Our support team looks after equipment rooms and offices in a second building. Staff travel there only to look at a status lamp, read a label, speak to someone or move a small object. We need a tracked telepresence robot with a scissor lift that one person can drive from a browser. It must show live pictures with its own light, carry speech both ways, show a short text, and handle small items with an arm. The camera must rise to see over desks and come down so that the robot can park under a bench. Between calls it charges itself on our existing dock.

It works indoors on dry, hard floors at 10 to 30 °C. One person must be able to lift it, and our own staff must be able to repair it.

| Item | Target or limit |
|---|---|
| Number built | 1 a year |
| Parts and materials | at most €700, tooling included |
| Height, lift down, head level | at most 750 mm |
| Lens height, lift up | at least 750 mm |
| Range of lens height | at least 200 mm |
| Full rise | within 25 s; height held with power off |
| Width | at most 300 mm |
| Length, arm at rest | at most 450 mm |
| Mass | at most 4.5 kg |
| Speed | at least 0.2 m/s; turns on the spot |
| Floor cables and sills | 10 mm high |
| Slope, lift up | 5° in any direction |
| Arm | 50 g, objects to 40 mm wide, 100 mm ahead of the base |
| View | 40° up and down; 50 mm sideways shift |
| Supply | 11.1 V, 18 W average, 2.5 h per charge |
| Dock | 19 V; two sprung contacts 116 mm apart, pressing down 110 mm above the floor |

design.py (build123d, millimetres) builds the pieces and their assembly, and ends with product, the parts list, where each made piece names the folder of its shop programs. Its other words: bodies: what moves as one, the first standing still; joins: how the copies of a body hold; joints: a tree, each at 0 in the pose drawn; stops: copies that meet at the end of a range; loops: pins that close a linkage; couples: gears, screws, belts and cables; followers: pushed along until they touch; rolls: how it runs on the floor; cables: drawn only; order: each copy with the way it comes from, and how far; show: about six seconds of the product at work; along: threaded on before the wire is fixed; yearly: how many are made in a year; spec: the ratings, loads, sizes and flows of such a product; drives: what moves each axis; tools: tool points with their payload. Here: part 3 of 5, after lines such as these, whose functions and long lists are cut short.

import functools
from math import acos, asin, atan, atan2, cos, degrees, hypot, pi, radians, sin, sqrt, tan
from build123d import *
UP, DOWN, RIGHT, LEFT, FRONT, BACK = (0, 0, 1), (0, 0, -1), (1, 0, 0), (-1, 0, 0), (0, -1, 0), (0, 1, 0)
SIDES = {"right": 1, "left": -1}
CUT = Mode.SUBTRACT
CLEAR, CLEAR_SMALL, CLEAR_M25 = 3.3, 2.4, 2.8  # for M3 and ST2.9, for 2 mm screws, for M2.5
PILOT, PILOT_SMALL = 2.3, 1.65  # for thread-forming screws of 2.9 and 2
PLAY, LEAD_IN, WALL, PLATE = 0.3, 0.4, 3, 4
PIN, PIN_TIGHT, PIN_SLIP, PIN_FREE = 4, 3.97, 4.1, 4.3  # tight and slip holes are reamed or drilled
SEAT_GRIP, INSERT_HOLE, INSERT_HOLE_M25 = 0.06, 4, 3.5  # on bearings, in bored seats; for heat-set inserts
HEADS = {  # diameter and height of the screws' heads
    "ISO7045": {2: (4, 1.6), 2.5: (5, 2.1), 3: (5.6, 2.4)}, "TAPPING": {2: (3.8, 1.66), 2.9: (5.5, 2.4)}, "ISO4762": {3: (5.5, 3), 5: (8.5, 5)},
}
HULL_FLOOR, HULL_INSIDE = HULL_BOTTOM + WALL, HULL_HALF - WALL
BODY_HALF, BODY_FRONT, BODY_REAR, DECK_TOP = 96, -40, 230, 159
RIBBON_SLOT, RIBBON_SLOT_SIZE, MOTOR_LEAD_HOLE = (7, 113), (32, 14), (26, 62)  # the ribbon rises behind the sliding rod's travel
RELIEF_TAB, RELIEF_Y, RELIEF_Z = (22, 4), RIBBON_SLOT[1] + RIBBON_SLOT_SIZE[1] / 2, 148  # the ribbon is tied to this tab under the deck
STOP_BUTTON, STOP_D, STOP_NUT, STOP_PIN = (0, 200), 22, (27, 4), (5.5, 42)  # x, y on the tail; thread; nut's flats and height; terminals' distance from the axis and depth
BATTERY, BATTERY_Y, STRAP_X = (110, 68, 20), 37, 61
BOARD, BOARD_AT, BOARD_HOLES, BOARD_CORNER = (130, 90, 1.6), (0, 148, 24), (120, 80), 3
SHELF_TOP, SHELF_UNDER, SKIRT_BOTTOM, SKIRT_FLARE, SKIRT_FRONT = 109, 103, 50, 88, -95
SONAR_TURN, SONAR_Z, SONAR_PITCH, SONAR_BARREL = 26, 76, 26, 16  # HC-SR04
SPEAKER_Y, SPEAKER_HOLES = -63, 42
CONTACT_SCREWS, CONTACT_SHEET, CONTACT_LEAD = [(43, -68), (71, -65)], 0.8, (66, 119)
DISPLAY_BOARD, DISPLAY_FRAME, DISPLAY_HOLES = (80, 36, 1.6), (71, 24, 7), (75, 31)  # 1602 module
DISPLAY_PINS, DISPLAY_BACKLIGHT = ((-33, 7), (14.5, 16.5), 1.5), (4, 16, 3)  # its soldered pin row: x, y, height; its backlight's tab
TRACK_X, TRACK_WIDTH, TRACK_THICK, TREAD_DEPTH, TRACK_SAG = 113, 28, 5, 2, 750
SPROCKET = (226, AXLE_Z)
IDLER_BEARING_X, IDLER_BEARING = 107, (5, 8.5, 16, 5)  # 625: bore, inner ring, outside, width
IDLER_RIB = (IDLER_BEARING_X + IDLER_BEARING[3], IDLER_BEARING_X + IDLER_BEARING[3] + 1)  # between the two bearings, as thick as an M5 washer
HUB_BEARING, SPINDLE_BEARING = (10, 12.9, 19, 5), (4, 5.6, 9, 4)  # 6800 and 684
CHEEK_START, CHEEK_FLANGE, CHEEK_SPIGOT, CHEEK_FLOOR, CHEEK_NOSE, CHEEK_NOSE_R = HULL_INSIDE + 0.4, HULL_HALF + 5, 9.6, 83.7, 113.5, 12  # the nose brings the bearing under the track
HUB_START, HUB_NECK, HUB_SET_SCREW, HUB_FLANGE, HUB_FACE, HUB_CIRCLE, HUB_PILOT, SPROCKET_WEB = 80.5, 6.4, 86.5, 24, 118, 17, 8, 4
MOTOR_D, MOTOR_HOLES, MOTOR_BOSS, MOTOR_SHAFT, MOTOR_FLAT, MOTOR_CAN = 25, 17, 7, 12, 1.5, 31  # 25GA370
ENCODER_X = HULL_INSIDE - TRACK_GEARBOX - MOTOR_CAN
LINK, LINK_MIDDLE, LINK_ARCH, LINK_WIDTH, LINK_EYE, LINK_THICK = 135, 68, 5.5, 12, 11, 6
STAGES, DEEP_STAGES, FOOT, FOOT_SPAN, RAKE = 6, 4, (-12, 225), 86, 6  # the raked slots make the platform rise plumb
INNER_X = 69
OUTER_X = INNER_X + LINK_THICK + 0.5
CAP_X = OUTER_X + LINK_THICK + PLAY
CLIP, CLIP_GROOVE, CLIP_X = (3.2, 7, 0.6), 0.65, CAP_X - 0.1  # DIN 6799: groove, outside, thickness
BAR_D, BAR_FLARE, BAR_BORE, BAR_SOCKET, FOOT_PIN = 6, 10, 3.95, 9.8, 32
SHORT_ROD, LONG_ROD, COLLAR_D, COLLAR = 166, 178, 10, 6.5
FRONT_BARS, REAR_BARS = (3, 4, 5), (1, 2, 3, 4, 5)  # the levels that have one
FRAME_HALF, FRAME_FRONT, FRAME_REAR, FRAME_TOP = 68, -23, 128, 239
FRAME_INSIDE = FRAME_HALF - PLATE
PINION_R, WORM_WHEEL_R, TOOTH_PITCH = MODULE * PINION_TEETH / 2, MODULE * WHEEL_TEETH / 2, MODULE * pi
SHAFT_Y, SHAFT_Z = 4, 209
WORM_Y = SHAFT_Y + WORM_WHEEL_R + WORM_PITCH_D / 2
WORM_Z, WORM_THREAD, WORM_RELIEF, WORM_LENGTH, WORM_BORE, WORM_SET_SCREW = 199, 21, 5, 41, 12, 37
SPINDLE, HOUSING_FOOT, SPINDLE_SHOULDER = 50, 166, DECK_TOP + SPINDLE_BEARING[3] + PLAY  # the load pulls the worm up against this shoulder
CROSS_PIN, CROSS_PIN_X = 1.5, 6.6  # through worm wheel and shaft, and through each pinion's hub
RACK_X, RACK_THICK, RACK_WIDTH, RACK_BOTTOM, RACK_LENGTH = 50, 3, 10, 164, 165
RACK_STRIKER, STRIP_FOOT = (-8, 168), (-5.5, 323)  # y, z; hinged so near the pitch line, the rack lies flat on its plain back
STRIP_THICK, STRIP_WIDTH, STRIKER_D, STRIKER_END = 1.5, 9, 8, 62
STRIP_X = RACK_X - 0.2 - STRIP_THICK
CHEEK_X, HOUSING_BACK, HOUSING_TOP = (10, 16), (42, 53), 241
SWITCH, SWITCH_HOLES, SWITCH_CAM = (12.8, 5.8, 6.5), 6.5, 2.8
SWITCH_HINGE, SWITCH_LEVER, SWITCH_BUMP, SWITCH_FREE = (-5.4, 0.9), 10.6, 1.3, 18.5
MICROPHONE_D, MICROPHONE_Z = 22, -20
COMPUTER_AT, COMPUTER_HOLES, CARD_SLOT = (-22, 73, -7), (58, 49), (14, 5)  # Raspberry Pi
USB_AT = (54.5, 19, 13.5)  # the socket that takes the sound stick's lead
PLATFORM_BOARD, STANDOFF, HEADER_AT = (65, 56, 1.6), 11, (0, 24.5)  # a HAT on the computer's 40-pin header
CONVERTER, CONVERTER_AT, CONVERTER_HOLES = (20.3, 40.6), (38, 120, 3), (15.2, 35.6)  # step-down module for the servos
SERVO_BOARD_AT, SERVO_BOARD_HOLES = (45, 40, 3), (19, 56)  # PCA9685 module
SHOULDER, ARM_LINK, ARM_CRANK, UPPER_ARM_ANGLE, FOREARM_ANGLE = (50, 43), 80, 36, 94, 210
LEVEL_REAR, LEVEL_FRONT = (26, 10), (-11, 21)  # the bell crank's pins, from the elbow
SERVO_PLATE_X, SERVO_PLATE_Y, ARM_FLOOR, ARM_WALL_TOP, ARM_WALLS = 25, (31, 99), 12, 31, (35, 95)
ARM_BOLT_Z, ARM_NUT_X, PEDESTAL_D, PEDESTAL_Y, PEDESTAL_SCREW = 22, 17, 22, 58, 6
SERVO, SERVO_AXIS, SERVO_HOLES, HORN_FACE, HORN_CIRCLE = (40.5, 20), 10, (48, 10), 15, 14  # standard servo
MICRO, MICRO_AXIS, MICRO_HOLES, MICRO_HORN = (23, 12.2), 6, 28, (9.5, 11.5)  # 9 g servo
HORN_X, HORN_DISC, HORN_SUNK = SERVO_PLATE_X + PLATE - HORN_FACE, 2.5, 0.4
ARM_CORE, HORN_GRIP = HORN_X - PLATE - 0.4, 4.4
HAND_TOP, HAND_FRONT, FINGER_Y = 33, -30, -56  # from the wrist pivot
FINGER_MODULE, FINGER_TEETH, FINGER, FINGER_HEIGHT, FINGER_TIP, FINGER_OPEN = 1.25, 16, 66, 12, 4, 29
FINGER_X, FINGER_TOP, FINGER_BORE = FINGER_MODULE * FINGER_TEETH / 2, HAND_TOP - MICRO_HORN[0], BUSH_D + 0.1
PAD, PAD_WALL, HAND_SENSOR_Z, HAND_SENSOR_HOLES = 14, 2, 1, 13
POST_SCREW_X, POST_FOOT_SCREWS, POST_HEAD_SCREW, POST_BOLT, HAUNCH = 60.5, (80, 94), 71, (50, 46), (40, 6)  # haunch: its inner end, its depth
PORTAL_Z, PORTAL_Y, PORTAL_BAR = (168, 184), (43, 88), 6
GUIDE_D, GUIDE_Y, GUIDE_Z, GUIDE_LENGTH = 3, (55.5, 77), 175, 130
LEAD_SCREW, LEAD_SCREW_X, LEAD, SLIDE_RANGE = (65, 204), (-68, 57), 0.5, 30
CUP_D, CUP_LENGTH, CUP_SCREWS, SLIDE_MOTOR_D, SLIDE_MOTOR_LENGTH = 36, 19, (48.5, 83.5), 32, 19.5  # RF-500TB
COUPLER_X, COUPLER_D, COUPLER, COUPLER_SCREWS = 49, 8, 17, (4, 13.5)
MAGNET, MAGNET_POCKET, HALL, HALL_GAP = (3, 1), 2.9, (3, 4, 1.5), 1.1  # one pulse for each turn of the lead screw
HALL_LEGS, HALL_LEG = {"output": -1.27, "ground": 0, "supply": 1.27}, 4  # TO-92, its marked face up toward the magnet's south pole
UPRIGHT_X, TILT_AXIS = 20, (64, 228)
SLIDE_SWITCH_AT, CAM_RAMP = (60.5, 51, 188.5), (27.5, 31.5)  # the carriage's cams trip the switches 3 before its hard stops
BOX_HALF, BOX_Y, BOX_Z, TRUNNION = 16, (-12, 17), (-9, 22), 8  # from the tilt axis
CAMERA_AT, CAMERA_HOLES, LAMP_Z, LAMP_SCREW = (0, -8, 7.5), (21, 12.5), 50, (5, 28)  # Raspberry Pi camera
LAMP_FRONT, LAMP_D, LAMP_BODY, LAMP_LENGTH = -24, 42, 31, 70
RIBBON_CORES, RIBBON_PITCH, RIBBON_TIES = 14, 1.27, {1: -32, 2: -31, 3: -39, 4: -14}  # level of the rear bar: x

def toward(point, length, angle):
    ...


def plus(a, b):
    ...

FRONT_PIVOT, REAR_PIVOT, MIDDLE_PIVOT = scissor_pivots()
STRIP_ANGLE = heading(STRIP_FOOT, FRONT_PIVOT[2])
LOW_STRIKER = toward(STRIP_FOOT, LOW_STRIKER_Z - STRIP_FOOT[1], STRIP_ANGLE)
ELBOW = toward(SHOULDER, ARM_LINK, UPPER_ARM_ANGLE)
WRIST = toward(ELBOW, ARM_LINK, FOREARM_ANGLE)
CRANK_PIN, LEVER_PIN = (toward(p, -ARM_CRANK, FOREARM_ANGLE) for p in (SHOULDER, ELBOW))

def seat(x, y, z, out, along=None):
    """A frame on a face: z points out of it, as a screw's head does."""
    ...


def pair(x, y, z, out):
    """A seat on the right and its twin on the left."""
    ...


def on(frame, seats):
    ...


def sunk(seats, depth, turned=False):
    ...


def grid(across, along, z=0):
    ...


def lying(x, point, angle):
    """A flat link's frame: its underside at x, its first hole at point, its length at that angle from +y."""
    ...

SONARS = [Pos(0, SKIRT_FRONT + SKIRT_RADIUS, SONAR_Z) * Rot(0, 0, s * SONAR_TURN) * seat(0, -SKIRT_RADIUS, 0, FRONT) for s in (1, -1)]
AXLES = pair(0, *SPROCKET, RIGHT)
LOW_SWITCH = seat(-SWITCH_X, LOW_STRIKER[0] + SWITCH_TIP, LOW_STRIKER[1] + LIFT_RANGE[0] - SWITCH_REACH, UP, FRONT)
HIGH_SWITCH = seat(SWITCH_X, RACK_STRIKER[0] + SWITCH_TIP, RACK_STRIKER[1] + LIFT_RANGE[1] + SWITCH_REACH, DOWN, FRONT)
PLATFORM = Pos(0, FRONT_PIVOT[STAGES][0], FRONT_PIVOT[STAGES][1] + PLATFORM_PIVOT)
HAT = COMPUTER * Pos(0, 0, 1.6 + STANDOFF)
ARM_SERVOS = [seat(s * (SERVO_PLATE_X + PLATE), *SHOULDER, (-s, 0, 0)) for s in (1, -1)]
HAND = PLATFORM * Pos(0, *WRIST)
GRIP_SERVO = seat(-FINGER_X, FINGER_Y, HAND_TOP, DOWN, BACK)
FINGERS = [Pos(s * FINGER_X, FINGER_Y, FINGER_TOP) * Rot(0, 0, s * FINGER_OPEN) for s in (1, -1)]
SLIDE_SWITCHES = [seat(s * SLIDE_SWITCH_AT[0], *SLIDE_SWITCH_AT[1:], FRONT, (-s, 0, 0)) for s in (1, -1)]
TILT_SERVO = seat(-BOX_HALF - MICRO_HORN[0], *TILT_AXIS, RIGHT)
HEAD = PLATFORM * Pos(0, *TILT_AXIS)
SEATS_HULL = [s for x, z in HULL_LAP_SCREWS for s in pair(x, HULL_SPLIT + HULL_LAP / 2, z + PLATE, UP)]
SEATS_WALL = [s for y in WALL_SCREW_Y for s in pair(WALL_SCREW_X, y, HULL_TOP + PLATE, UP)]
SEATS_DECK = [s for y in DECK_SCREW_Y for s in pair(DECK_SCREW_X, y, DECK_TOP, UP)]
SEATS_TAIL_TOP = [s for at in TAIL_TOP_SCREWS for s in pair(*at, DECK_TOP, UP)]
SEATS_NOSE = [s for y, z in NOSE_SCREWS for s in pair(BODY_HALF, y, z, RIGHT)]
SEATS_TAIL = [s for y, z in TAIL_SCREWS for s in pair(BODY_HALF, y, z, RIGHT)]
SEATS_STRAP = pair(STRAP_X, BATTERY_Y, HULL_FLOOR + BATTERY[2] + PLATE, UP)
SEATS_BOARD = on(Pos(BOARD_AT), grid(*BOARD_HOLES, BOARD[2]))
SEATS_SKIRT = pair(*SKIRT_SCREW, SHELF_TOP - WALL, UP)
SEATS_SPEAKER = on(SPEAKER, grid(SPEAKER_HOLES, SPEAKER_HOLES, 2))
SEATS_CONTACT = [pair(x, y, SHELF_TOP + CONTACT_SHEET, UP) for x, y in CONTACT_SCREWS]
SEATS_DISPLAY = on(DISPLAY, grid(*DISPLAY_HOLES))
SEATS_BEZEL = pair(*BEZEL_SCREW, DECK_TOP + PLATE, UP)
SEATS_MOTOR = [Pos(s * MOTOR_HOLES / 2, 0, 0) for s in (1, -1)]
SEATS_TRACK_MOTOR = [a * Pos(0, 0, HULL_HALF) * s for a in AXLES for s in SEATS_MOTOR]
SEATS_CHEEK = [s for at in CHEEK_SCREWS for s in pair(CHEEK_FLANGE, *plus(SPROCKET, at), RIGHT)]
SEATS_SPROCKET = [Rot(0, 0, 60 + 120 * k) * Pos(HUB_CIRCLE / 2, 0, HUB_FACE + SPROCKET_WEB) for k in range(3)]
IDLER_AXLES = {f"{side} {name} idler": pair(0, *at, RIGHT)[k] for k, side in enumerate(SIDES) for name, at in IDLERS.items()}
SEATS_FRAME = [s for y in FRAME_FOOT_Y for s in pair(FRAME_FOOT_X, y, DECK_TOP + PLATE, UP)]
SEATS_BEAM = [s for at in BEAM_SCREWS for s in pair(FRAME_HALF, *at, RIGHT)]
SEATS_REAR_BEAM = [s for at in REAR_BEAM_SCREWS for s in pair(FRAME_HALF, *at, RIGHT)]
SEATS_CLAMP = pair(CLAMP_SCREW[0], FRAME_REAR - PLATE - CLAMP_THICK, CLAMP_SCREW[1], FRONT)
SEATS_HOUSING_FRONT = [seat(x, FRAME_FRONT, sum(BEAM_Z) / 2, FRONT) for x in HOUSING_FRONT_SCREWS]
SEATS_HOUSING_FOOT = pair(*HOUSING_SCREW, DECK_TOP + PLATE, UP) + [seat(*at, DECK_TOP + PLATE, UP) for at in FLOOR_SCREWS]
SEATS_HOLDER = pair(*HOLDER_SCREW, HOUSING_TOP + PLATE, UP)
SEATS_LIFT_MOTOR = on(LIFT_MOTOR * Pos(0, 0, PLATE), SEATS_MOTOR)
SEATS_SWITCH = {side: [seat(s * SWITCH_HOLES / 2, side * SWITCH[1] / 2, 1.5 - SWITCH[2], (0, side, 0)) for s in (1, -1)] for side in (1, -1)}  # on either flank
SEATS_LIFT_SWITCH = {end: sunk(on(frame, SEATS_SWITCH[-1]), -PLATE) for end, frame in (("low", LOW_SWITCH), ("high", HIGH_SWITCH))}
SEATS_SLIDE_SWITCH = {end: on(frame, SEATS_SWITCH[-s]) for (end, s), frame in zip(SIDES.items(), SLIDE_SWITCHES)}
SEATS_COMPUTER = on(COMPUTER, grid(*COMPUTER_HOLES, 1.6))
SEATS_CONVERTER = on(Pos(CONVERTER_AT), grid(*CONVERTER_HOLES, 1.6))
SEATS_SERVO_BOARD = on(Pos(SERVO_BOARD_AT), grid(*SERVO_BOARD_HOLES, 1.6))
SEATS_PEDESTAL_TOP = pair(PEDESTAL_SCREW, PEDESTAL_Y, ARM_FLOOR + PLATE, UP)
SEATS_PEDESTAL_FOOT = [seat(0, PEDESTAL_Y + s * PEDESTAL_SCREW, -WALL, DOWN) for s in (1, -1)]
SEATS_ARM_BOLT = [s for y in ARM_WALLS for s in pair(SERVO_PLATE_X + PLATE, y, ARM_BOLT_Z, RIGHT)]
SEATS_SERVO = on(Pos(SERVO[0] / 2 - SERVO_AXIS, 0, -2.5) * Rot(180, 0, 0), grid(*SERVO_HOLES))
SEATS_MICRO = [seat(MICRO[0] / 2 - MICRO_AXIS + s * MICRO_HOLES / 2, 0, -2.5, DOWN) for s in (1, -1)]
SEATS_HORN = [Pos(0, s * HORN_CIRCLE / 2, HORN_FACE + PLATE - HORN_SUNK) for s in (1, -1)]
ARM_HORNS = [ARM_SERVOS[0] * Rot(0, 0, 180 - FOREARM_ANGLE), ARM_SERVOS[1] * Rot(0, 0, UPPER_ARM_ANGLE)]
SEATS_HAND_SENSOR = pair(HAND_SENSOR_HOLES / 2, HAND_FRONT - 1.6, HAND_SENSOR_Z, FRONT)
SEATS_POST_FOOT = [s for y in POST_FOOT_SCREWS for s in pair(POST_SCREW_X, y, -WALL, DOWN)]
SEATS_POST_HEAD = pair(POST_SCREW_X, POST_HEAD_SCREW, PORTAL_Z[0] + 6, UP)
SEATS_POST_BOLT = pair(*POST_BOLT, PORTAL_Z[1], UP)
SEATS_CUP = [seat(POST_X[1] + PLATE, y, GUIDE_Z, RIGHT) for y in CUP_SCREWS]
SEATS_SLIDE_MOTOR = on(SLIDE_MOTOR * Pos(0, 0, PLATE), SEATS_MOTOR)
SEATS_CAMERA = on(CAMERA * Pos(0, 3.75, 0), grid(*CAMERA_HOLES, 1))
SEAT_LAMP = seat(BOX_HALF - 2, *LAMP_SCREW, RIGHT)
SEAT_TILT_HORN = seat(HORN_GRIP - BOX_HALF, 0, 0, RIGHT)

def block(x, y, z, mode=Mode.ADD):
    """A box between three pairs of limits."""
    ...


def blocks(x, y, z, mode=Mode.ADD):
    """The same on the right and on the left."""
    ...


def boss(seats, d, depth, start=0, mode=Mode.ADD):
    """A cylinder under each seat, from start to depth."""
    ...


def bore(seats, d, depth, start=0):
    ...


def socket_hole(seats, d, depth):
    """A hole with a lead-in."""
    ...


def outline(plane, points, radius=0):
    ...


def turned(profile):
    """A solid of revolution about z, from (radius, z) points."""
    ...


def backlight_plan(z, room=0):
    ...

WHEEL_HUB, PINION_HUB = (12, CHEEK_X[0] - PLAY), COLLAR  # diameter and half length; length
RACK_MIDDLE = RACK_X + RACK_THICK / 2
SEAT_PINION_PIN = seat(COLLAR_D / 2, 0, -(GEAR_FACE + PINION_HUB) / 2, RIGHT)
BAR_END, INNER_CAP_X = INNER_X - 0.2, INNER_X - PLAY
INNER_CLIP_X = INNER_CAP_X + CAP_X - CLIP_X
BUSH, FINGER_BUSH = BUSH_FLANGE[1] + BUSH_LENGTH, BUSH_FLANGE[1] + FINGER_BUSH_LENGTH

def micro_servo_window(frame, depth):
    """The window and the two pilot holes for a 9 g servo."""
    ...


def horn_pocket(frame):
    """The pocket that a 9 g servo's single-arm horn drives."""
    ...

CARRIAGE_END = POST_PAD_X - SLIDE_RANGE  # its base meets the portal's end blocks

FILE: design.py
def make_carriage():
    half, front, rear = UPRIGHT_X + PLATE, PORTAL_Y[0] + PORTAL_BAR + 1, GUIDE_Y[1] + 4.5
    (y, z), low, end = TILT_AXIS, PORTAL_Z[0] + 2, CARRIAGE_END
    stem = [(front, low), (rear, low), (rear, PORTAL_Z[1]), (y + 8, PORTAL_Z[1] + 8)]
    toe = [(y - 6, PORTAL_Z[1] + 14), (front, PORTAL_Z[1] + 6)]
    with BuildPart() as part:
        block((-end, end), (front, rear), (low, PORTAL_Z[1] - 3))
        block((-12, 12), (GUIDE_Y[0] + 3.2, GUIDE_Y[1] - 4), PORTAL_Z, CUT)  # the camera cable's way
        extrude(outline(Plane.YZ.offset(UPRIGHT_X), [*stem, (y + 8, z + 4), (y + 4, z + 8), (y - 4, z + 8), (y - 8, z + 4), (y - 8, z - 10), *toe]), PLATE)
        extrude(outline(Plane.YZ.offset(-half), [*stem, (y + 8, z - 26), (y + 23, z - 9), (y + 23, z + 9), (y - 12, z + 9), (y - 12, z - 9), (y - 6, z - 17), *toe]), PLATE)
        pad = TILT_SERVO.position.X
        extrude(outline(Plane.XZ.offset(12 - y), [(-half, z - 11), (pad, z - 9), (pad, z + 9), (-half, z + 9)]), -35)
        micro_servo_window(TILT_SERVO, -pad - UPRIGHT_X)
        socket_hole([seat(UPRIGHT_X, y, z, LEFT)], TRUNNION + PLAY, PLATE)
        _, switch_y, switch_z = SLIDE_SWITCH_AT
        blocks((half - 1, half), (front, switch_y + SWITCH[2] + 1), (PORTAL_Z[1], switch_z + 4), CUT)
        face, tip = switch_y - SWITCH_CAM, PORTAL_Y[0] + 0.5
        cam = [(UPRIGHT_X, front + 2), (UPRIGHT_X, tip), (CAM_RAMP[1], tip), (CAM_RAMP[1], tip + 1.4), (CAM_RAMP[0], face), (half - 1.5, face), (half - 1.5, front + 2)]
        for s in (1, -1):
            extrude(outline(Plane.XY.offset(switch_z - 1.5), [(s * u, v) for u, v in cam]), 3, dir=UP)
        bore([seat(half, *LEAD_SCREW, RIGHT)], COUPLER_D + 1.6, PLATE)
        bore([seat(-half, *LEAD_SCREW, LEFT)], INSERT_HOLE, PLATE)
        with BuildSketch(Plane.YZ):  # keeps the camera's cable off the lead screw
            Polygon((GUIDE_Y[1] - 4, PORTAL_Z[1] - 3), (rear, PORTAL_Z[1] - 3), toward(LEAD_SCREW, 3.5, 20), toward(LEAD_SCREW, 3.5, 200), align=None)
            with Locations(LEAD_SCREW):
                Circle(3.8)
                Circle(2, mode=CUT)
        extrude(amount=8, both=True)
        bore([seat(end, GUIDE_Y[0], GUIDE_Z, RIGHT)], GUIDE_D + 0.2, 2 * end)
        with BuildSketch(Plane.YZ):  # a slot on the second rod, so that the two cannot bind
            with Locations((GUIDE_Y[1], GUIDE_Z)):
                SlotCenterToCenter(1, GUIDE_D + PLAY)
        extrude(amount=end, both=True, mode=CUT)
    return part.part


def make_camera_box():
    front = BOX_Y[0]
    with BuildPart() as part:
        extrude(outline(Plane.YZ, [(front, BOX_Z[0]), (8, BOX_Z[0]), (BOX_Y[1], -4), (BOX_Y[1], BOX_Z[1]), (front, BOX_Z[1])], 1.5), BOX_HALF, both=True)
        block((-13, 13), (front, CAMERA_AT[1] + 3), (CAMERA_AT[2] - 12.5, CAMERA_AT[2] + 12.5), CUT)
        boss(SEATS_CAMERA, 6.4, 4, 1)
        bore(SEATS_CAMERA, PILOT_SMALL, 7.5)
        block((-9, 9), (CAMERA_AT[1] - 0.5, CAMERA_AT[1] + 3), (BOX_Z[0], 0), CUT)
        end = [seat(UPRIGHT_X + PLATE - 1, 0, 0, RIGHT)]
        boss(end, TRUNNION, 7)
        boss(end, TRUNNION + 4, 7, PLATE - 1 + PLAY)
        horn_pocket(Pos(0, -TILT_AXIS[0], -TILT_AXIS[1]) * TILT_SERVO)
        bore([SEAT_TILT_HORN], CLEAR_SMALL, HORN_GRIP)
        bore([SEAT_TILT_HORN], 4.6, 0, -2 * UPRIGHT_X)
        y, z = LAMP_SCREW
        extrude(outline(Plane.YZ.offset(BOX_HALF - 2 - PLATE), [(y - 8, BOX_Z[1]), (y + 8, BOX_Z[1]), (y + 4, z + 5), (y - 4, z + 5)]), PLATE)
        bore([SEAT_LAMP], CLEAR, PLATE)
    return part.part


def bare_board(size, holes, hole):
    with BuildPart() as part:
        with BuildSketch():
            RectangleRounded(*size[:2], BOARD_CORNER)
            with GridLocations(*holes, 2, 2):
                Circle(hole / 2, mode=CUT)
        extrude(amount=size[2])
    return part.part


def make_main_board():
    return bare_board(BOARD, BOARD_HOLES, 3.2)


def make_platform_board():
    return bare_board(PLATFORM_BOARD, COMPUTER_HOLES, 2.7)


# ---------------------------------------------------------------- standard parts and bought units


def screw(standard, d, length):
    tip = [(0, -length), (0.1 * d, -length), (d / 2, 0.8 * d - length)] if standard == "TAPPING" else [(0, -length), (0.38 * d, -length), (d / 2, 0.12 * d - length)]
    with BuildPart() as part:
        if standard in HEADS:
            wide, high = HEADS[standard][d]
            crown = [(wide / 2, 0.9 * high), (0.45 * wide, high)] if standard == "ISO4762" else [(wide / 2, 0.45 * high), (0.42 * wide, 0.8 * high), (0.29 * wide, high)]
            revolve(outline(Plane.XZ, [*tip, (d / 2, 0), (wide / 2, 0), *crown, (0, high)]), Axis.Z)
        else:
            high = 0
            revolve(outline(Plane.XZ, [*tip, *([(d / 2, -1.86), (3.35, 0)] if standard == "ISO10642" else [(d / 2, 0)]), (0, 0)]), Axis.Z)
        with BuildSketch(Plane.XY.offset(high)):
            if standard in ("ISO7045", "TAPPING"):
                Rectangle(0.9 * d, 0.2 * d)
                Rectangle(0.2 * d, 0.9 * d)
            else:
                RegularPolygon((0.25 if standard == "ISO4026" else 0.38) * d, 6, major_radius=False)
        extrude(amount=-0.4 * d, mode=CUT)
    return part.part


def nut(d, flats, high, collar=0):
    with BuildPart() as part:
        with BuildSketch():
            RegularPolygon(flats / 2, 6, major_radius=False)
        extrude(amount=high)
        if collar:
            boss([Pos(0, 0, high + collar)], flats - 0.6, collar)
        Hole(d / 2)
    return part.part


def ring(hole, outside, z0, z1):
    return turned([(hole / 2, z0), (outside / 2, z0), (outside / 2, z1), (hole / 2, z1)])


def dowel(length):
    return turned([(0, 0), (PIN / 2 - 0.4, 0), (PIN / 2, 0.4), (PIN / 2, length - 0.4), (PIN / 2 - 0.4, length), (0, length)])


def spring_pin(length):
    return turned([(0, 0), (CROSS_PIN / 2, 0), (CROSS_PIN / 2, -length), (0, -length)])


def make_clip():
    groove, outside, thick = CLIP
    with BuildPart() as part:
        with BuildSketch():
            Circle(outside / 2)
            Circle(groove / 2, mode=CUT)
            with Locations((outside / 2, 0)):
                Rectangle(outside, 0.85 * groove, mode=CUT)
        extrude(amount=thick)
    return part.part


def make_standoff():
    with BuildPart() as part:
        with BuildSketch():
            RegularPolygon(2.5, 6, major_radius=False)
        extrude(amount=STANDOFF)
        boss([Pos()], 2.5, 6)
        bore([Pos(0, 0, STANDOFF)], 2.5, 6)
    return part.part


def threaded_rod(d, length):
    return turned([(0, 0), (d / 2, 0), (d / 2, 0.12 * d - length), (0.38 * d, -length), (0, -length)])


def inner_ring(bearing):
    return ring(bearing[0], bearing[1], 0, bearing[3])


def outer_ring(bearing):
    _, inner, outside, width = bearing
    shield, rim = inner / 2 + 0.1, outside / 2 - 1
    return turned([(shield, 0.3), (rim, 0.3), (rim, 0), (outside / 2, 0), (outside / 2, width), (rim, width), (rim, width - 0.3), (shield, width - 0.3)])


def make_gear_motor(gearbox):
    end = -gearbox - MOTOR_CAN
    with BuildPart() as part:
        revolve(outline(Plane.XZ, [(PIN / 2 + 0.02, -4), (PIN / 2 + 0.02, 2.5), (MOTOR_BOSS / 2, 2.5), (MOTOR_BOSS / 2, 0), (MOTOR_D / 2, 0), (MOTOR_D / 2, -gearbox - 2),
                                   (12.2, -gearbox - 2), (12.2, end + 1), (11.2, end), (0, end), (0, -4)]), Axis.Z)
        bore(SEATS_MOTOR, 3, 6)
    return part.part


def make_motor_encoder():
    with BuildPart() as part:
        boss([Pos()], 22, 2.5)
        boss([Pos()], 14, 9)
        block((-6.5, 6.5), (7, 12), (-7, -2.5))
    return part.part


def make_motor_shaft():
    with BuildPart() as part:
        boss([Pos(0, 0, MOTOR_SHAFT)], PIN, MOTOR_SHAFT + 4)
        block((MOTOR_FLAT, PIN), (-PIN, PIN), (MOTOR_SHAFT - 8, MOTOR_SHAFT), CUT)
    return part.part


def make_slide_motor():
    r, end = SLIDE_MOTOR_D / 2, -SLIDE_MOTOR_LENGTH
    with BuildPart() as part:
        revolve(outline(Plane.XZ, [(1.02, -3), (1.02, 1.5), (3.1, 1.5), (3.1, 0), (r - 0.5, 0), (r, -0.5), (r, end + 1), (r - 1, end), (4, end), (4, end - 2), (0, end - 2), (0, -3)]), Axis.Z)
        bore(SEATS_MOTOR, 2.5, 3)
        blocks((9, 11), (-0.3, 0.3), (end - 3, end))
    return part.part


def servo_case(size, axis, holes, hole, bottom, top):
    length, width = size
    with BuildPart() as part:
        block((-axis, length - axis), (-width / 2, width / 2), (bottom, top))
        fillet(part.edges().filter_by(Axis.Z), 1)
        ears = max(abs(s.position.X - length / 2 + axis) for s in holes) + 0.55 * hole + 1
        block((length / 2 - axis - ears, length / 2 - axis + ears), (1 - width / 2, width / 2 - 1), (-2.5, 0))
        bore(holes, hole, 2.5)
    return part.part


def make_servo():
    with BuildPart() as part:
        add(servo_case(SERVO, SERVO_AXIS, SEATS_SERVO, 4, -29, 7.9))
        boss([Pos(0, 0, 10)], 13, 3)
        bore([Pos(0, 0, 10)], 6, 4)
        block((-SERVO_AXIS - 3, -SERVO_AXIS), (-3.5, 3.5), (-27, -23))  # the lead's grommet
    return part.part


def make_servo_horn():
    with BuildPart() as part:
        revolve(outline(Plane.XZ, [(0, 6), (2.95, 6), (2.95, 10.4), (4.5, 10.4), (4.5, HORN_FACE - HORN_DISC), (10, HORN_FACE - HORN_DISC), (10, HORN_FACE), (0, HORN_FACE)]), Axis.Z)
        bore(SEATS_HORN, 3, PLATE - HORN_SUNK + HORN_DISC)
    return part.part


def make_micro_servo():
    with BuildPart() as part:
        add(servo_case(MICRO, MICRO_AXIS, SEATS_MICRO, 2.3, -18.5, 4.3))
        boss([Pos(0, 0, 8.3)], 11.6, 4)
        boss([Pos(6.3, 0, 8.3)], 5.5, 4)
        bore([Pos(0, 0, 8.3)], 4.9, 3)
    return part.part


def make_micro_horn():
    low, high = MICRO_HORN
    with BuildPart() as part:
        boss([Pos(0, 0, high)], 4.8, high - 5.3)
        with BuildSketch(Plane.XY.offset(low)):
            Circle(3.5)
            with Locations((6, 0)):
                SlotCenterToCenter(12, 4)
        extrude(amount=high - low)
        bore([Pos(0, 0, high)], 2, 5)
    return part.part

def make_limit_switch():
    """Its origin is the middle of the face that carries the lever."""
    length, width, height = SWITCH
    x, z = SWITCH_HINGE
    with BuildPart() as part:
        block((-length / 2, length / 2), (-width / 2, width / 2), (-height, 0))
        for s in (1, -1):
            block((x - 1, x + 1), (s * 1.6, s * width / 2), (0, z + 0.9))
        bore([seat(x, width / 2, z, BACK)], 0.9, width)
        bore(SEATS_SWITCH[1], 2.1, width)
        for x in (-5, 0, 5):
            block((x - 0.45, x + 0.45), (-0.2, 0.2), (-height - 3, -height))
    return part.part


def make_switch_button():
    with BuildPart() as part:
        block((-2.6, -1.4), (-1.45, 1.45), (0, 0.6))
    return part.part


def make_switch_lever():
    with BuildPart() as part:
        with BuildSketch(Plane.XZ):
            with Locations(Pos(SWITCH_HINGE) * Rot(0, 0, SWITCH_FREE) * Pos(SWITCH_LEVER, 0)):
                Circle(SWITCH_BUMP)
                Rectangle(3, 2, align=(Align.CENTER, Align.MAX), mode=CUT)
                Rectangle(SWITCH_LEVER, 0.3, align=(Align.MAX, Align.MIN))
        extrude(amount=1.5, both=True)
        boss([seat(SWITCH_HINGE[0], SWITCH[1] / 2, SWITCH_HINGE[1], BACK)], 0.8, SWITCH[1])
    return part.part


def make_hall_sensor():
    length, width, thick = HALL
    with BuildPart() as part:
        block((-width / 2, width / 2), (-length / 2, length / 2), (0, thick))
        for x in HALL_LEGS.values():
            block((x - 0.2, x + 0.2), (length / 2, length / 2 + HALL_LEG), (0.55, 0.95))
    return part.part


def make_rocker_switch():
    with BuildPart() as part:
        block((-9.5, 9.5), (-6.35, 6.35), (-11, 0))
        block((-10.5, 10.5), (-7.5, 7.5), (0, 2))
        extrude(outline(Plane.XZ, [(-8.3, 2), (8.3, 2), (8.3, 5.1), (-8.3, 3)]), 5, both=True)
        blocks((3.1, 3.9), (-2.4, 2.4), (-17.1, -11))
    return part.part


def make_stop_button():
    """Its origin lies on the panel's face; the body under the thread is slim enough for the nut to pass."""
    r, depth = STOP_D / 2, STOP_PIN[1] - 6
    with BuildPart() as part:
        revolve(outline(Plane.XZ, [(0, -depth), (r - 1, -depth), (r - 1, -13), (r, -13), (r, 0), (15, 0), (15, 5), (12, 8), (12, 13), (20, 15), (20, 22), (17, 26), (0, 26)]), Axis.Z)
        blocks((STOP_PIN[0] - 0.4, STOP_PIN[0] + 0.4), (-2.4, 2.4), (-STOP_PIN[1], -depth))
    return part.part


def make_battery():
    with BuildPart() as part:
        Box(*BATTERY, align=(Align.CENTER, Align.CENTER, Align.MIN))
        fillet(part.edges().filter_by(Axis.Y), 6)
    return part.part


def make_sonar_board():
    with BuildPart() as part:
        block((-22.5, 22.5), (-10, 10), (-8.6, -7))
        block((-5, 5), (5, 9), (-12, -8.6))
    return part.part


def make_sonar_barrel():
    radius = SONAR_BARREL / 2
    return turned([(0, -7), (radius, -7), (radius, 5), (radius - 1.3, 5), (radius - 1.3, 3), (0, 3)])


def make_sonar_mesh():
    return turned([(0, 3), (SONAR_BARREL / 2 - 1.3, 3), (SONAR_BARREL / 2 - 1.3, 4.6), (0, 4.6)])


def make_speaker():
    with BuildPart() as part:
        with BuildSketch():
            RectangleRounded(50, 50, 4)
        extrude(amount=2)
        revolve(outline(Plane.XZ, [(0, 2), (23, 2), (13, 8), (13, 14), (0, 14)]), Axis.Z)
        revolve(outline(Plane.XZ, [(0, 0), (22, 0), (9, 5), (0, 4)]), Axis.Z, mode=CUT)
        bore(grid(SPEAKER_HOLES, SPEAKER_HOLES, 2), CLEAR_SMALL, 2)
    return part.part


def make_ring_terminal():
    with BuildPart() as part:
        boss([Pos(0, 0, 0.6)], 6.5, 0.6)
        block((-1.5, 1.5), (2.5, 7), (0, 0.6))
        boss([seat(0, 13, 2, BACK)], 4, 7)
        bore([Pos(0, 0, 0.6)], 3.2, 0.6)
    return part.part


def make_display_board():
    length, width, thick = DISPLAY_BOARD
    under = -DISPLAY_FRAME[2] - thick
    with BuildPart() as part:
        block((-length / 2, length / 2), (-width / 2, width / 2), (under, under + thick))
        bore(grid(*DISPLAY_HOLES), CLEAR_M25, -under)
        block((-33, 8), (-2, 17), (under - 10, under))  # I2C adapter
        block(*DISPLAY_PINS[:2], (under + thick, under + thick + DISPLAY_PINS[2]))
    return part.part


def make_display_backlight():
    with BuildPart() as part:
        extrude(backlight_plan(-DISPLAY_FRAME[2]), DISPLAY_BACKLIGHT[2], dir=UP)
    return part.part


def make_display_frame():
    length, width, height = DISPLAY_FRAME
    with BuildPart() as part:
        block((-length / 2, length / 2), (-width / 2, width / 2), (-height, 0))
        block((-32.25, 32.25), (-7.5, 7.5), (-2, 0), CUT)
    return part.part


def make_display_glass():
    with BuildPart() as part:
        block((-32.25, 32.25), (-7.5, 7.5), (-2, -0.4))
    return part.part


def make_light_sensor():
    return turned([(0, -3), (2.5, -3), (2.5, 1), (0, 1)])


def make_status_lamp():
    with BuildPart() as part:
        revolve(outline(Plane.XZ, [(0, 0), (2.9, 0), (2.9, 1), (2.5, 1), (2.5, 6.2), (0, 6.2)]), Axis.Z)
        with Locations((0, 0, 6.2)):
            Sphere(2.45)
        blocks((1, 1.5), (-0.25, 0.25), (-4, 0))
    return part.part


def make_computer():
    """About the middle of its four holes, parts upward."""
    with BuildPart() as part:
        with BuildSketch():
            with Locations((10, 0)):
                RectangleRounded(85, 56, 3)
        extrude(amount=1.6)
        bore(grid(*COMPUTER_HOLES, 1.6), 2.75, 1.6)
        for y in (1, 19):  # USB
            block((37, 54.5), (y - 7, y + 7), (1.6, 17))
        block((33, 54.5), (-26, -10), (1.6, 15))  # network
        block((42.5, 54.5), [USB_AT[1] + s * 6 for s in (1, -1)], [USB_AT[2] + s * 2.25 for s in (1, -1)], CUT)
        block((-25.4, 25.4), [HEADER_AT[1] + s * 2.5 for s in (1, -1)], (1.6, 4))
        block((-8, 7), (-29, -17), (1.6, 8))
        block((8.5, 25.5), (-27, -24), (1.6, 7))  # camera socket
        block((-12, 2), (-4, 10), (1.6, 3))
    return part.part


def make_usb_plug():
    """USB-A, right-angled; its origin is the socket's mouth."""
    with BuildPart() as part:
        block((0, 13), (-8, 8), (-4, 4))
        fillet(part.edges().filter_by(Axis.X), 1.5)
        block((-12, 0), (-6, 6), (-2.25, 2.25))
        boss([Pos(8.5, 0, 11)], 6, 7)
    return part.part


def make_converter():
    with BuildPart() as part:
        block(*[(-v / 2, v / 2) for v in CONVERTER], (0, 1.6))
        bore(grid(*CONVERTER_HOLES, 1.6), 2.2, 1.6)
        block((-6.5, 6.5), (-4, 9), (1.6, 7.6))  # coil
        block((-5, 5), (-13, -7), (1.6, 3.4))
    return part.part


def make_servo_board():
    with BuildPart() as part:
        with BuildSketch():
            RectangleRounded(25, 62, 3)
        extrude(amount=1.6)
        bore(grid(*SERVO_BOARD_HOLES, 1.6), 2.5, 1.6)
        for y in (-19, -8, 8, 19):
            block((-12, -4.4), (y - 5, y + 5), (1.6, 5))
        block((4, 11.5), (-4, 4), (1.6, 9))
        block((-1, 3.5), (-5, 5), (1.6, 2.8))
    return part.part


def make_sound_stick():
    with BuildPart() as part:
        Box(30, 8, 13)
        fillet(part.edges().filter_by(Axis.Y), 1.5)
    return part.part


def make_microphone():
    with BuildPart() as part:
        with Locations((0, 0, 4)):
            Sphere(MICROPHONE_D / 2)
        split(bisect_by=Plane.XY)
        boss([Pos()], 4, WALL)
    return part.part


def make_hand_sensor():
    with BuildPart() as part:
        block((-9.5, 9.5), (-3.5, 9), (0, 1.6))
        bore([Pos(s * HAND_SENSOR_HOLES / 2, 0, 1.6) for s in (1, -1)], CLEAR_SMALL, 1.6)
        block((-4, 4), (3, 7), (1.6, 3.5))
    return part.part


def make_finger_pad():
    with BuildPart() as part:
        Box(FINGER_TIP + 2 * PAD_WALL, PAD, FINGER_HEIGHT + 2 * PAD_WALL, align=(Align.CENTER, Align.MIN, Align.CENTER))
        fillet(part.edges().filter_by(Axis.Y), 1)
        block((-FINGER_TIP / 2, FINGER_TIP / 2), (PAD_WALL, PAD), (-FINGER_HEIGHT / 2, FINGER_HEIGHT / 2), CUT)
    return part.part


def make_camera():
    with BuildPart() as part:
        block((-12.5, 12.5), (-12, 12), (0, 1))
        bore(on(Pos(0, 3.75, 0), grid(*CAMERA_HOLES, 1)), 2.2, 1)
        block((-4.2, 4.2), (-6.7, 1.7), (1, 4))
        boss([Pos(0, -2.5, 6)], 7, 2)
        bore([Pos(0, -2.5, 6)], 3, 0.6)
        block((-8.5, 8.5), (-12, -7), (-2.6, 0))
    return part.part


def make_lamp():
    head, barrel, foot = LAMP_D / 2, LAMP_BODY / 2, BOX_Z[1] - LAMP_Z
    half, along = BOX_HALF - 2 - PLATE, LAMP_FRONT - LAMP_SCREW[0]
    fins = [p for z in range(-30, -56, -5) for p in ((barrel, z), (barrel - 2, z), (barrel - 2, z - 2), (barrel, z - 2))]
    with BuildPart() as part:
        revolve(outline(Plane.XZ, [(head - 1.5, 0), (head - 0.7, 0), (head, -0.7), (head, -12), (barrel, -22), *fins, (barrel, 3 - LAMP_LENGTH), (barrel - 3, -LAMP_LENGTH),
                                   (0, -LAMP_LENGTH), (0, -19), (6, -19), (head - 1.5, -8)]), Axis.Z)
        block((-half, half), (foot, 3 - barrel), (along - 10, along + 8))
        for x in (-6, -2, 2, 6):
            block((x - 0.8, x + 0.8), (foot, -barrel - 2), (along + 5, along + 8), CUT)
        bore([seat(half, LAMP_SCREW[1] - LAMP_Z, along, RIGHT)], 3, 9)
    return part.part


def make_lamp_reflector():
    rim = LAMP_D / 2 - 1.5
    return turned([(0, -19), (6, -19), (rim, -8), (rim, 0), (rim - 1, 0.6), (rim - 2.2, 0.6), (rim - 3, -0.3), (rim - 3, -3), (rim - 4, -3), (13, -9), (9, -13.5), (4, -17), (3, -15), (0, -14)])


def make_lamp_glass():
    return turned([(0, -3), (LAMP_D / 2 - 4.5, -3), (LAMP_D / 2 - 4.5, -1.2), (0, -1.2)])


def make_ribbon_tie():
    """Slantwise round a cross bar and the ribbon in front of it."""
    half, front = 0.6 * RIBBON_CORES * RIBBON_PITCH + 1, -BAR_D / 2 - 4.6
    inside = [(-half, front), (half, front), (half, -1), (5, BAR_D / 2 - 0.1), (-5, BAR_D / 2 - 0.1), (-half, -1)]
    with BuildPart() as part:
        with BuildSketch(Plane.XY.rotated((0, 25, 0))):
            Polygon(*inside, align=None)
            offset(amount=1)
            with Locations((-half - 1.5, front + 1)):
                Rectangle(3, 4)
            Polygon(*inside, align=None, mode=CUT)
        extrude(amount=1.25, both=True)
        bore([seat(2 * half, 0, 0, RIGHT)], BAR_D, 4 * half)
    return part.part


def make_cable_tie(thick, deep):
    """Round a bar of that section and the leads on its +x face."""
    inside = [(-thick / 2, -deep / 2), (thick / 2 + 2.2, -deep / 2), (thick / 2 + 2.2, deep / 2), (-thick / 2, deep / 2)]
    with BuildPart() as part:
        with BuildSketch():
            Polygon(*inside, align=None)
            offset(amount=1)
            Polygon(*inside, align=None, mode=CUT)
        extrude(amount=1.25, both=True)
        block((thick / 2 + 2.2, thick / 2 + 6), (-deep / 2 - 1, -deep / 2 + 3), (-2.2, 2.2))
    return part.part


# ---------------------------------------------------------------- where the repeated pieces sit

SETS = {}  # name of a set: (piece, its places, the body of each)


def fit(name, piece, places, body="base"):
    SETS[name] = (piece, places, [body] * len(places) if isinstance(body, str) else body)


def places(piece):
    return [at for kind, some, _ in SETS.values() if kind == piece for at in some]


def copies(name):
    """The names of a set's copies, as the assembly numbers them."""
    piece, some, _ = SETS[name]
    before = sum(len(SETS[other][1]) for other in list(SETS)[: list(SETS).index(name)] if SETS[other][0] == piece)
    return [f"{piece}-{before + k + 1}" for k in range(len(some))]


def set_screws(frames, radius, z=0):
    return [f * seat(radius, 0, z, RIGHT) for f in frames]


def fit_collars(name, x, at, body, facing=FRONT):
    """A pair of collars whose inner faces lie at x."""
    frames = [seat(s * (x + COLLAR / 2), *at, (s, 0, 0), facing) for s in (1, -1)]
    fit(name, "Collar", frames, body)
    fit(name + " screws", "Set screw M3x3", set_screws(frames, PIN / 2 + 3), body)


def fit_pivot(name, flange, length, grip, body, nut_on_flange=False, bush=("Pivot bush", BUSH)):
    """A bush, clamped by a screw and lock nut to a link as thick as grip."""
    ends = [flange], sunk([flange], bush[1] + grip, True)
    fit(name + " bush", bush[0], [flange], body)
    fit(name + " screw", f"{'Screw' if length <= 30 else 'Socket screw'} M3x{length}", ends[nut_on_flange], body)
    fit(name + " nut", "Lock nut M3", ends[not nut_on_flange], body)


def fit_retainers(name, at, body, capped=True):
    """A clip on each of a pair of pivot pins, and a cap over it."""
    fit(name + " clips", "Clip", pair(CLIP_X, *at, RIGHT), body)
    if capped:
        fit(name + " caps", "Pivot cap", pair(CAP_X, *at, RIGHT), body)


def link_places(x, start, end):
    """A scissor link on each side, its arch upward."""
    way = 1 if end[0] > start[0] else -1
    along = (0, end[0] - start[0], end[1] - start[1])
    return [seat(s * (x + LINK_THICK / 2) - way * LINK_THICK / 2, *start, (way, 0, 0), along) for s in (1, -1)]


def inner(stage):
    return f"inner links {stage}"


def outer(stage):
    return f"outer links {stage}"


MEDIUM, LONG = "Tapping screw 2.9x9.5", "Tapping screw 2.9x13"
SMALL, SMALL_MEDIUM, SMALL_LONG, SMALL_LONGEST = (f"Tapping screw 2x{length}" for length in (6, 8, 10, 12))
SPROCKETS, RACKS, STRIPS = ([f"{side} {what}" for side in SIDES] for what in ("sprocket", "rack", "strip"))

fit("hull screws", LONG, SEATS_HULL)
fit("wall screws", LONG, SEATS_WALL)
fit("deck inserts", "Insert M3", sunk(SEATS_DECK + SEATS_TAIL_TOP[2:], WALL))
fit("tab inserts", "Insert M3", sunk(SEATS_TAIL_TOP[:2], WALL))
fit("tail top screws", "Screw M3x8", SEATS_TAIL_TOP)
fit("grips", "Lifting grip", [Pos(0, 0, DECK_TOP), Pos(0, 0, DECK_TOP + PLATE) * Rot(0, 180, 0)])
fit("deck screws", "Screw M3x12", sunk(SEATS_DECK, -PLATE))
fit("nose screws", MEDIUM, SEATS_NOSE)
fit("tail screws", MEDIUM, SEATS_TAIL)
fit("strap screws", LONG, SEATS_STRAP)
fit("board screws", MEDIUM, SEATS_BOARD)
fit("skirt screws", MEDIUM, SEATS_SKIRT)
fit("speaker screws", SMALL, SEATS_SPEAKER)
fit("contact plates", "Contact plate", [Pos(0, 0, SHELF_TOP), Pos(0, 0, SHELF_TOP + CONTACT_SHEET) * Rot(0, 180, 0)])
fit("terminals", "Ring terminal", SEATS_CONTACT[1])
fit("contact inserts", "Insert M3", sunk(SEATS_CONTACT[0] + SEATS_CONTACT[1], CONTACT_SHEET))
fit("contact screws", "Screw M3x6", SEATS_CONTACT[0] + sunk(SEATS_CONTACT[1], -0.6))
fit("display screws", "Screw M2.5x12", SEATS_DISPLAY)
fit("display nuts", "Nut M2.5", sunk(SEATS_DISPLAY, DISPLAY_FRAME[2] + DISPLAY_BOARD[2], True))
fit("bezel screws", LONG, SEATS_BEZEL)
fit("sonar boards", "Sonar board", SONARS)
fit("sonar barrels", "Sonar barrel", [sonar * Pos(s * SONAR_PITCH / 2, 0) for sonar in SONARS for s in (1, -1)])
fit("sonar meshes", "Sonar mesh", places("Sonar barrel"))

fit("track motors", "Track motor", sunk(AXLES, -HULL_INSIDE))
fit("track encoders", "Track motor encoder", [seat(s * ENCODER_X, *SPROCKET, (s, 0, 0), (0, s, 0)) for s in (1, -1)])
fit("track shafts", "Track motor shaft", sunk(AXLES, -HULL_INSIDE), SPROCKETS)
fit("track motor screws", "Screw M3x8", SEATS_TRACK_MOTOR)
fit("cheek screws", LONG, SEATS_CHEEK)
fit("hub outer rings", "Hub bearing outer ring", sunk(AXLES, HUB_BEARING[3] - CHEEK_NOSE))
fit("hub inner rings", "Hub bearing inner ring", sunk(AXLES, HUB_BEARING[3] - CHEEK_NOSE), SPROCKETS)
fit("hubs", "Hub", AXLES, SPROCKETS)
fit("hub set screws", "Set screw M3x4", set_screws(AXLES, MOTOR_FLAT + 4, HUB_SET_SCREW), SPROCKETS)
fit("sprockets", "Sprocket", AXLES, SPROCKETS)
for axle, wheel in zip(AXLES, SPROCKETS):
    fit(wheel + " screws", "Socket screw M3x8", on(axle, SEATS_SPROCKET), wheel)
for wheel, axle in IDLER_AXLES.items():
    rings = [axle * Pos(0, 0, z) for z in (IDLER_BEARING_X, IDLER_RIB[1])]
    fit(wheel + " boss", "Front cheek" if "front" in wheel else "Axle boss", [axle])
    fit(wheel + " spacer", "Axle spacer", [axle])
    fit(wheel, "Idler", [axle], wheel)
    fit(wheel + " outer rings", "Idler bearing outer ring", rings, wheel)
    fit(wheel + " inner rings", "Idler bearing inner ring", rings)
    fit(wheel + " shim", "Washer M5", sunk([axle], -IDLER_RIB[0]))
    fit(wheel + " bolt", "Socket screw M5x50", sunk([axle], -IDLER_RIB[1] - IDLER_BEARING[3]))
    fit(wheel + " washer", "Washer M5", sunk([axle], -HULL_INSIDE, True))
    fit(wheel + " nut", "Lock nut M5", sunk([axle], 1 - HULL_INSIDE, True))
fit("deck tie", "Deck tie", [seat(RIBBON_SLOT[0], RELIEF_Y + RELIEF_TAB[1] / 2, RELIEF_Z, UP, FRONT)])
fit("tracks", "Track", [seat(s * TRACK_X, 0, 0, RIGHT) for s in (1, -1)])

WORM = Pos(0, WORM_Y, WORM_Z) * Rot(0, 0, -90)
WORM_WHEEL = seat(0, SHAFT_Y, SHAFT_Z, RIGHT, FRONT)
SPINDLE_SEAT = Pos(0, WORM_Y, SPINDLE_SHOULDER - SPINDLE_BEARING[3])
fit("frame screws", LONG, SEATS_FRAME)
fit("beam screws", LONG, SEATS_BEAM + SEATS_REAR_BEAM)
fit("clamp screws", MEDIUM, SEATS_CLAMP)
fit("housing front screws", LONG, SEATS_HOUSING_FRONT)
fit("housing foot screws", LONG, SEATS_HOUSING_FOOT)
fit("holder screws", LONG, SEATS_HOLDER)
fit("lift motor screws", "Countersunk screw M3x8", SEATS_LIFT_MOTOR)
fit("worm set screw", "Set screw M3x4", set_screws([WORM], MOTOR_FLAT + 4, WORM_SET_SCREW), "worm")
fit("wheel pin", "Cross pin", [WORM_WHEEL * seat(WHEEL_HUB[0] / 2, 0, CROSS_PIN_X, RIGHT)], "pinion shaft")
fit("pinions", "Pinion", [seat(s * RACK_MIDDLE, SHAFT_Y, SHAFT_Z, (s, 0, 0), FRONT) for s in (1, -1)], "pinion shaft")
fit("pinion pins", "Pinion pin", [at * SEAT_PINION_PIN for at in places("Pinion")], "pinion shaft")
fit_collars("shaft collars", CHEEK_X[1] + 0.1, (SHAFT_Y, SHAFT_Z), "pinion shaft", UP)
fit("racks", "Rack", [Pos(s * RACK_MIDDLE, SHAFT_Y - PINION_R, SHAFT_Z) for s in (1, -1)], RACKS)
fit("strips", "Push strip", [lying(x, STRIP_FOOT, STRIP_ANGLE) for x in (STRIP_X, -STRIP_X - STRIP_THICK)], STRIPS)
fit("strip screws", "Socket screw M3x10", pair(RACK_X + RACK_THICK, *STRIP_FOOT, RIGHT), RACKS)
fit("strip nuts", "Lock nut M3", pair(STRIP_X - 0.1, *STRIP_FOOT, LEFT), RACKS)
fit("low striker screw", MEDIUM, [seat(-STRIP_X, *LOW_STRIKER, RIGHT)], STRIPS[1])
fit("high striker screw", "Screw M3x10", [seat(STRIKER_END - 2, *RACK_STRIKER, RIGHT)], RACKS[0])
LIMITS = {"low": (LOW_SWITCH, "base"), "high": (HIGH_SWITCH, "base"), "right": (PLATFORM * SLIDE_SWITCHES[0], "platform"), "left": (PLATFORM * SLIDE_SWITCHES[1], "platform")}
for end, (frame, body) in LIMITS.items():
    fit(end + " switch", "Limit switch", [frame], body)
    fit(end + " button", "Limit switch button", [frame], body)
    fit(end + " lever", "Limit switch lever", [frame], end + " lever")
for end, seats in SEATS_LIFT_SWITCH.items():
    fit(end + " switch screws", "Screw M2x12", seats)
    fit(end + " switch nuts", "Nut M2", sunk(seats, PLATE + SWITCH[1], True))
for end, seats in SEATS_SLIDE_SWITCH.items():
    fit(end + " switch screws", SMALL_LONGEST, on(PLATFORM, seats), "platform")

fit("foot pins", "Pin 4x32", pair(LONG_ROD / 2 - FOOT_PIN, *FOOT, RIGHT))
fit_collars("foot inner collars", FRAME_INSIDE - COLLAR, FOOT, "base")
fit_collars("foot outer collars", CAP_X, FOOT, "base")
fit("sliding rod", "Short rod", [seat(0, *REAR_PIVOT[0], RIGHT)], inner(1))
fit_collars("sliding inner collars", FRAME_INSIDE - PLAY - COLLAR, REAR_PIVOT[0], inner(1), UP)
fit_collars("sliding outer collars", INNER_X + LINK_THICK, REAR_PIVOT[0], inner(1), BACK)
fit("pushed rod", "Long rod", [seat(0, *FRONT_PIVOT[2], RIGHT)], inner(2))
for name, x in (("strip inner", STRIP_X - 0.2 - COLLAR), ("strip outer", RACK_X), ("pushed inner", INNER_X - COLLAR), ("pushed outer", CAP_X)):
    fit_collars(name + " collars", x, FRONT_PIVOT[2], inner(2))
fit("top front rod", "Short rod", [seat(0, *FRONT_PIVOT[STAGES], RIGHT)], inner(STAGES))
fit_collars("top front collars", INNER_X + LINK_THICK, FRONT_PIVOT[STAGES], inner(STAGES))
fit("top rear rod", "Long rod", [seat(0, *REAR_PIVOT[STAGES], RIGHT)], outer(STAGES))
fit("top spacers", "Pivot spacer", pair(FRAME_HALF + PLAY, *REAR_PIVOT[STAGES], RIGHT), outer(STAGES))
fit_collars("top rear collars", OUTER_X + LINK_THICK, REAR_PIVOT[STAGES], outer(STAGES), BACK)
for k in range(1, STAGES + 1):
    kinds = ("Top inner link", "Top outer link") if k > DEEP_STAGES else ("Inner link" if k > 1 else "Foot link", "Outer link")
    fit(inner(k), kinds[0], link_places(INNER_X, REAR_PIVOT[k - 1], FRONT_PIVOT[k]), inner(k))
    fit(outer(k), kinds[1], link_places(OUTER_X, FRONT_PIVOT[k - 1], REAR_PIVOT[k]), outer(k))
    fit(f"middle {k} pins", "Middle pin", pair(0, *MIDDLE_PIVOT[k], RIGHT), inner(k))
    fit_retainers(f"middle {k}", MIDDLE_PIVOT[k], inner(k), capped=False)
BARS = {f"front {k}": (FRONT_PIVOT[k], inner(k)) for k in FRONT_BARS} | {f"rear {k}": (REAR_PIVOT[k], outer(k)) for k in REAR_BARS}  # pivot, the links that it ties
for name, (at, links) in BARS.items():
    fit(name + " bar", "Cross bar", [seat(0, *at, RIGHT)], links)
    fit(name + " pins", "Bar pin", pair(0, *at, RIGHT), links)
    fit_retainers(name, at, links)
fit("ribbon ties", "Ribbon tie", [Pos(x, *REAR_PIVOT[k]) for k, x in RIBBON_TIES.items()], [outer(k) for k in RIBBON_TIES])
fit("front 1 pins", "Stub pin", pair(0, *FRONT_PIVOT[1], RIGHT), inner(1))
fit_retainers("front 1", FRONT_PIVOT[1], inner(1))
fit("front 1 inner clips", "Clip", pair(INNER_CLIP_X, *FRONT_PIVOT[1], LEFT), inner(1))
fit("front 1 inner caps", "Pivot cap", pair(INNER_CAP_X, *FRONT_PIVOT[1], LEFT), inner(1))

fit("computer inserts", "Insert M2.5", on(PLATFORM, sunk(SEATS_COMPUTER, 1.6)), "platform")
fit("standoffs", "Standoff", on(PLATFORM, SEATS_COMPUTER), "platform")
fit("platform board screws", "Screw M2.5x6", on(PLATFORM * HAT, grid(*COMPUTER_HOLES, PLATFORM_BOARD[2])), "platform")
fit("board spacers", "Board spacer", on(PLATFORM, sunk(SEATS_SERVO_BOARD + SEATS_CONVERTER, 1.6 + SERVO_BOARD_AT[2])), "platform")
fit("module screws", SMALL_LONG, on(PLATFORM, SEATS_SERVO_BOARD + SEATS_CONVERTER), "platform")
fit("pedestal foot screws", MEDIUM, on(PLATFORM, SEATS_PEDESTAL_FOOT), "platform")
fit("pedestal top screws", LONG, on(PLATFORM, SEATS_PEDESTAL_TOP), "platform")
fit("servo plates", "Servo plate", on(PLATFORM, [seat(x, 0, 0, RIGHT) for x in (SERVO_PLATE_X, -SERVO_PLATE_X - PLATE)]), "platform")
fit("arm bolts", "Screw M3x14", on(PLATFORM, SEATS_ARM_BOLT), "platform")
fit("arm nuts", "Nut M3", on(PLATFORM, sunk(SEATS_ARM_BOLT, SERVO_PLATE_X + PLATE - ARM_NUT_X)), "platform")
fit("arm servos", "Arm servo", on(PLATFORM, ARM_SERVOS), "platform")
fit("arm horns", "Arm servo horn", on(PLATFORM, ARM_HORNS), ["crank", "upper arm"])
for side, servo, horn, body in zip(SIDES, ARM_SERVOS, ARM_HORNS, ("crank", "upper arm")):
    fit(side + " servo screws", "Screw M3x12", on(PLATFORM * servo, sunk(SEATS_SERVO, 2.5 + PLATE, True)), "platform")
    fit(side + " servo nuts", "Lock nut M3", on(PLATFORM * servo, SEATS_SERVO), "platform")
    fit(side + " horn screws", "Screw M3x6", on(PLATFORM * horn, SEATS_HORN), body)
LEVEL_FOOT, LEVEL_KNEE, LEVEL_CREST, LEVEL_HAND = plus(SHOULDER, LEVEL_REAR), plus(ELBOW, LEVEL_REAR), plus(ELBOW, LEVEL_FRONT), plus(WRIST, LEVEL_FRONT)
fit("arm links", "Arm link", on(PLATFORM, [lying(HORN_X + PLAY, CRANK_PIN, UPPER_ARM_ANGLE), lying(-HORN_X, LEVEL_FOOT, UPPER_ARM_ANGLE), lying(-HORN_X, LEVEL_CREST, FOREARM_ANGLE)]),
    ["elbow rod", "lower level link", "upper level link"])
fit_pivot("elbow", PLATFORM * seat(ARM_CORE + BUSH, *ELBOW, RIGHT), 40, ARM_CORE + HORN_X + BUSH, "upper arm")
fit("bell crank bush", "Pivot bush", [PLATFORM * seat(-HORN_X - BUSH, *ELBOW, LEFT)], "upper arm")
fit_pivot("crank pin", PLATFORM * seat(HORN_X + BUSH, *CRANK_PIN, RIGHT), 14, PLATE, "crank")
fit_pivot("lever pin", PLATFORM * seat(HORN_X + BUSH, *LEVER_PIN, RIGHT), 14, PLATE, "forearm")
for name, at, body in (("level foot", LEVEL_FOOT, "platform"), ("level knee", LEVEL_KNEE, "bell crank"), ("level crest", LEVEL_CREST, "bell crank")):
    fit_pivot(name, PLATFORM * seat(BUSH - HORN_X - PLAY, *at, RIGHT), 14, PLATE, body, nut_on_flange=body == "platform")
fit_pivot("wrist", PLATFORM * seat(ARM_CORE + BUSH, *WRIST, RIGHT), 30, 2 * ARM_CORE, "hand")
fit_pivot("level hand", PLATFORM * seat(-ARM_CORE - BUSH, *LEVEL_HAND, LEFT), 30, 2 * ARM_CORE, "hand")
fit_pivot("finger", HAND * seat(FINGER_X, FINGER_Y, FINGER_TOP + PLAY - FINGER_BUSH, DOWN), 25, HAND_TOP - FINGER_TOP - PLAY, "hand", bush=("Finger bush", FINGER_BUSH))

fit("grip servo screws", SMALL_MEDIUM, on(HAND * GRIP_SERVO, SEATS_MICRO), "hand")
fit("grip horn screw", "Screw M2x6", [HAND * FINGERS[1] * seat(0, 0, -HORN_GRIP, DOWN)], "driven finger")
fit("pads", "Finger pad", [HAND * f * Pos(-s * (FINGER_X - FINGER_TIP / 2 - PAD_WALL), -FINGER, -FINGER_HEIGHT / 2) for f, s in zip(FINGERS, (1, -1))], ["idle finger", "driven finger"])
fit("hand sensor screws", SMALL, on(HAND, SEATS_HAND_SENSOR), "hand")

COUPLER_FRAME = PLATFORM * seat(COUPLER_X, *LEAD_SCREW, RIGHT, FRONT)
fit("post foot screws", MEDIUM, on(PLATFORM, SEATS_POST_FOOT), "platform")
fit("post head screws", LONG, on(PLATFORM, SEATS_POST_HEAD), "platform")
fit("post bolts", "Screw M3x30", on(PLATFORM, SEATS_POST_BOLT), "platform")
fit("post nuts", "Lock nut M3", on(PLATFORM, sunk(SEATS_POST_BOLT, PORTAL_Z[1] - PORTAL_Z[0] + HAUNCH[1], True)), "platform")
fit("guide rods", "Guide rod", on(PLATFORM, [seat(0, y, GUIDE_Z, RIGHT) for y in GUIDE_Y]), "platform")
fit("cup screws", LONG, on(PLATFORM, SEATS_CUP), "platform")
fit("slide motor screws", "Screw M2.5x6", on(PLATFORM, SEATS_SLIDE_MOTOR), "platform")
fit("coupler screws", "Set screw M2x2.5", [COUPLER_FRAME * seat(r + 2.5, 0, z, RIGHT) for r, z in zip((1.5, 1), COUPLER_SCREWS)], "lead screw")
fit("lead nut", "Insert M3", [PLATFORM * seat(-UPRIGHT_X - PLATE, *LEAD_SCREW, LEFT)], "carriage")
fit("tilt servo screws", SMALL_MEDIUM, on(PLATFORM * TILT_SERVO, SEATS_MICRO), "carriage")
fit("tilt horn screw", "Screw M2x6", [HEAD * SEAT_TILT_HORN], "head")
fit("camera screws", SMALL, on(HEAD, SEATS_CAMERA), "head")
fit("lamp screw", "Screw M3x10", [HEAD * SEAT_LAMP], "head")
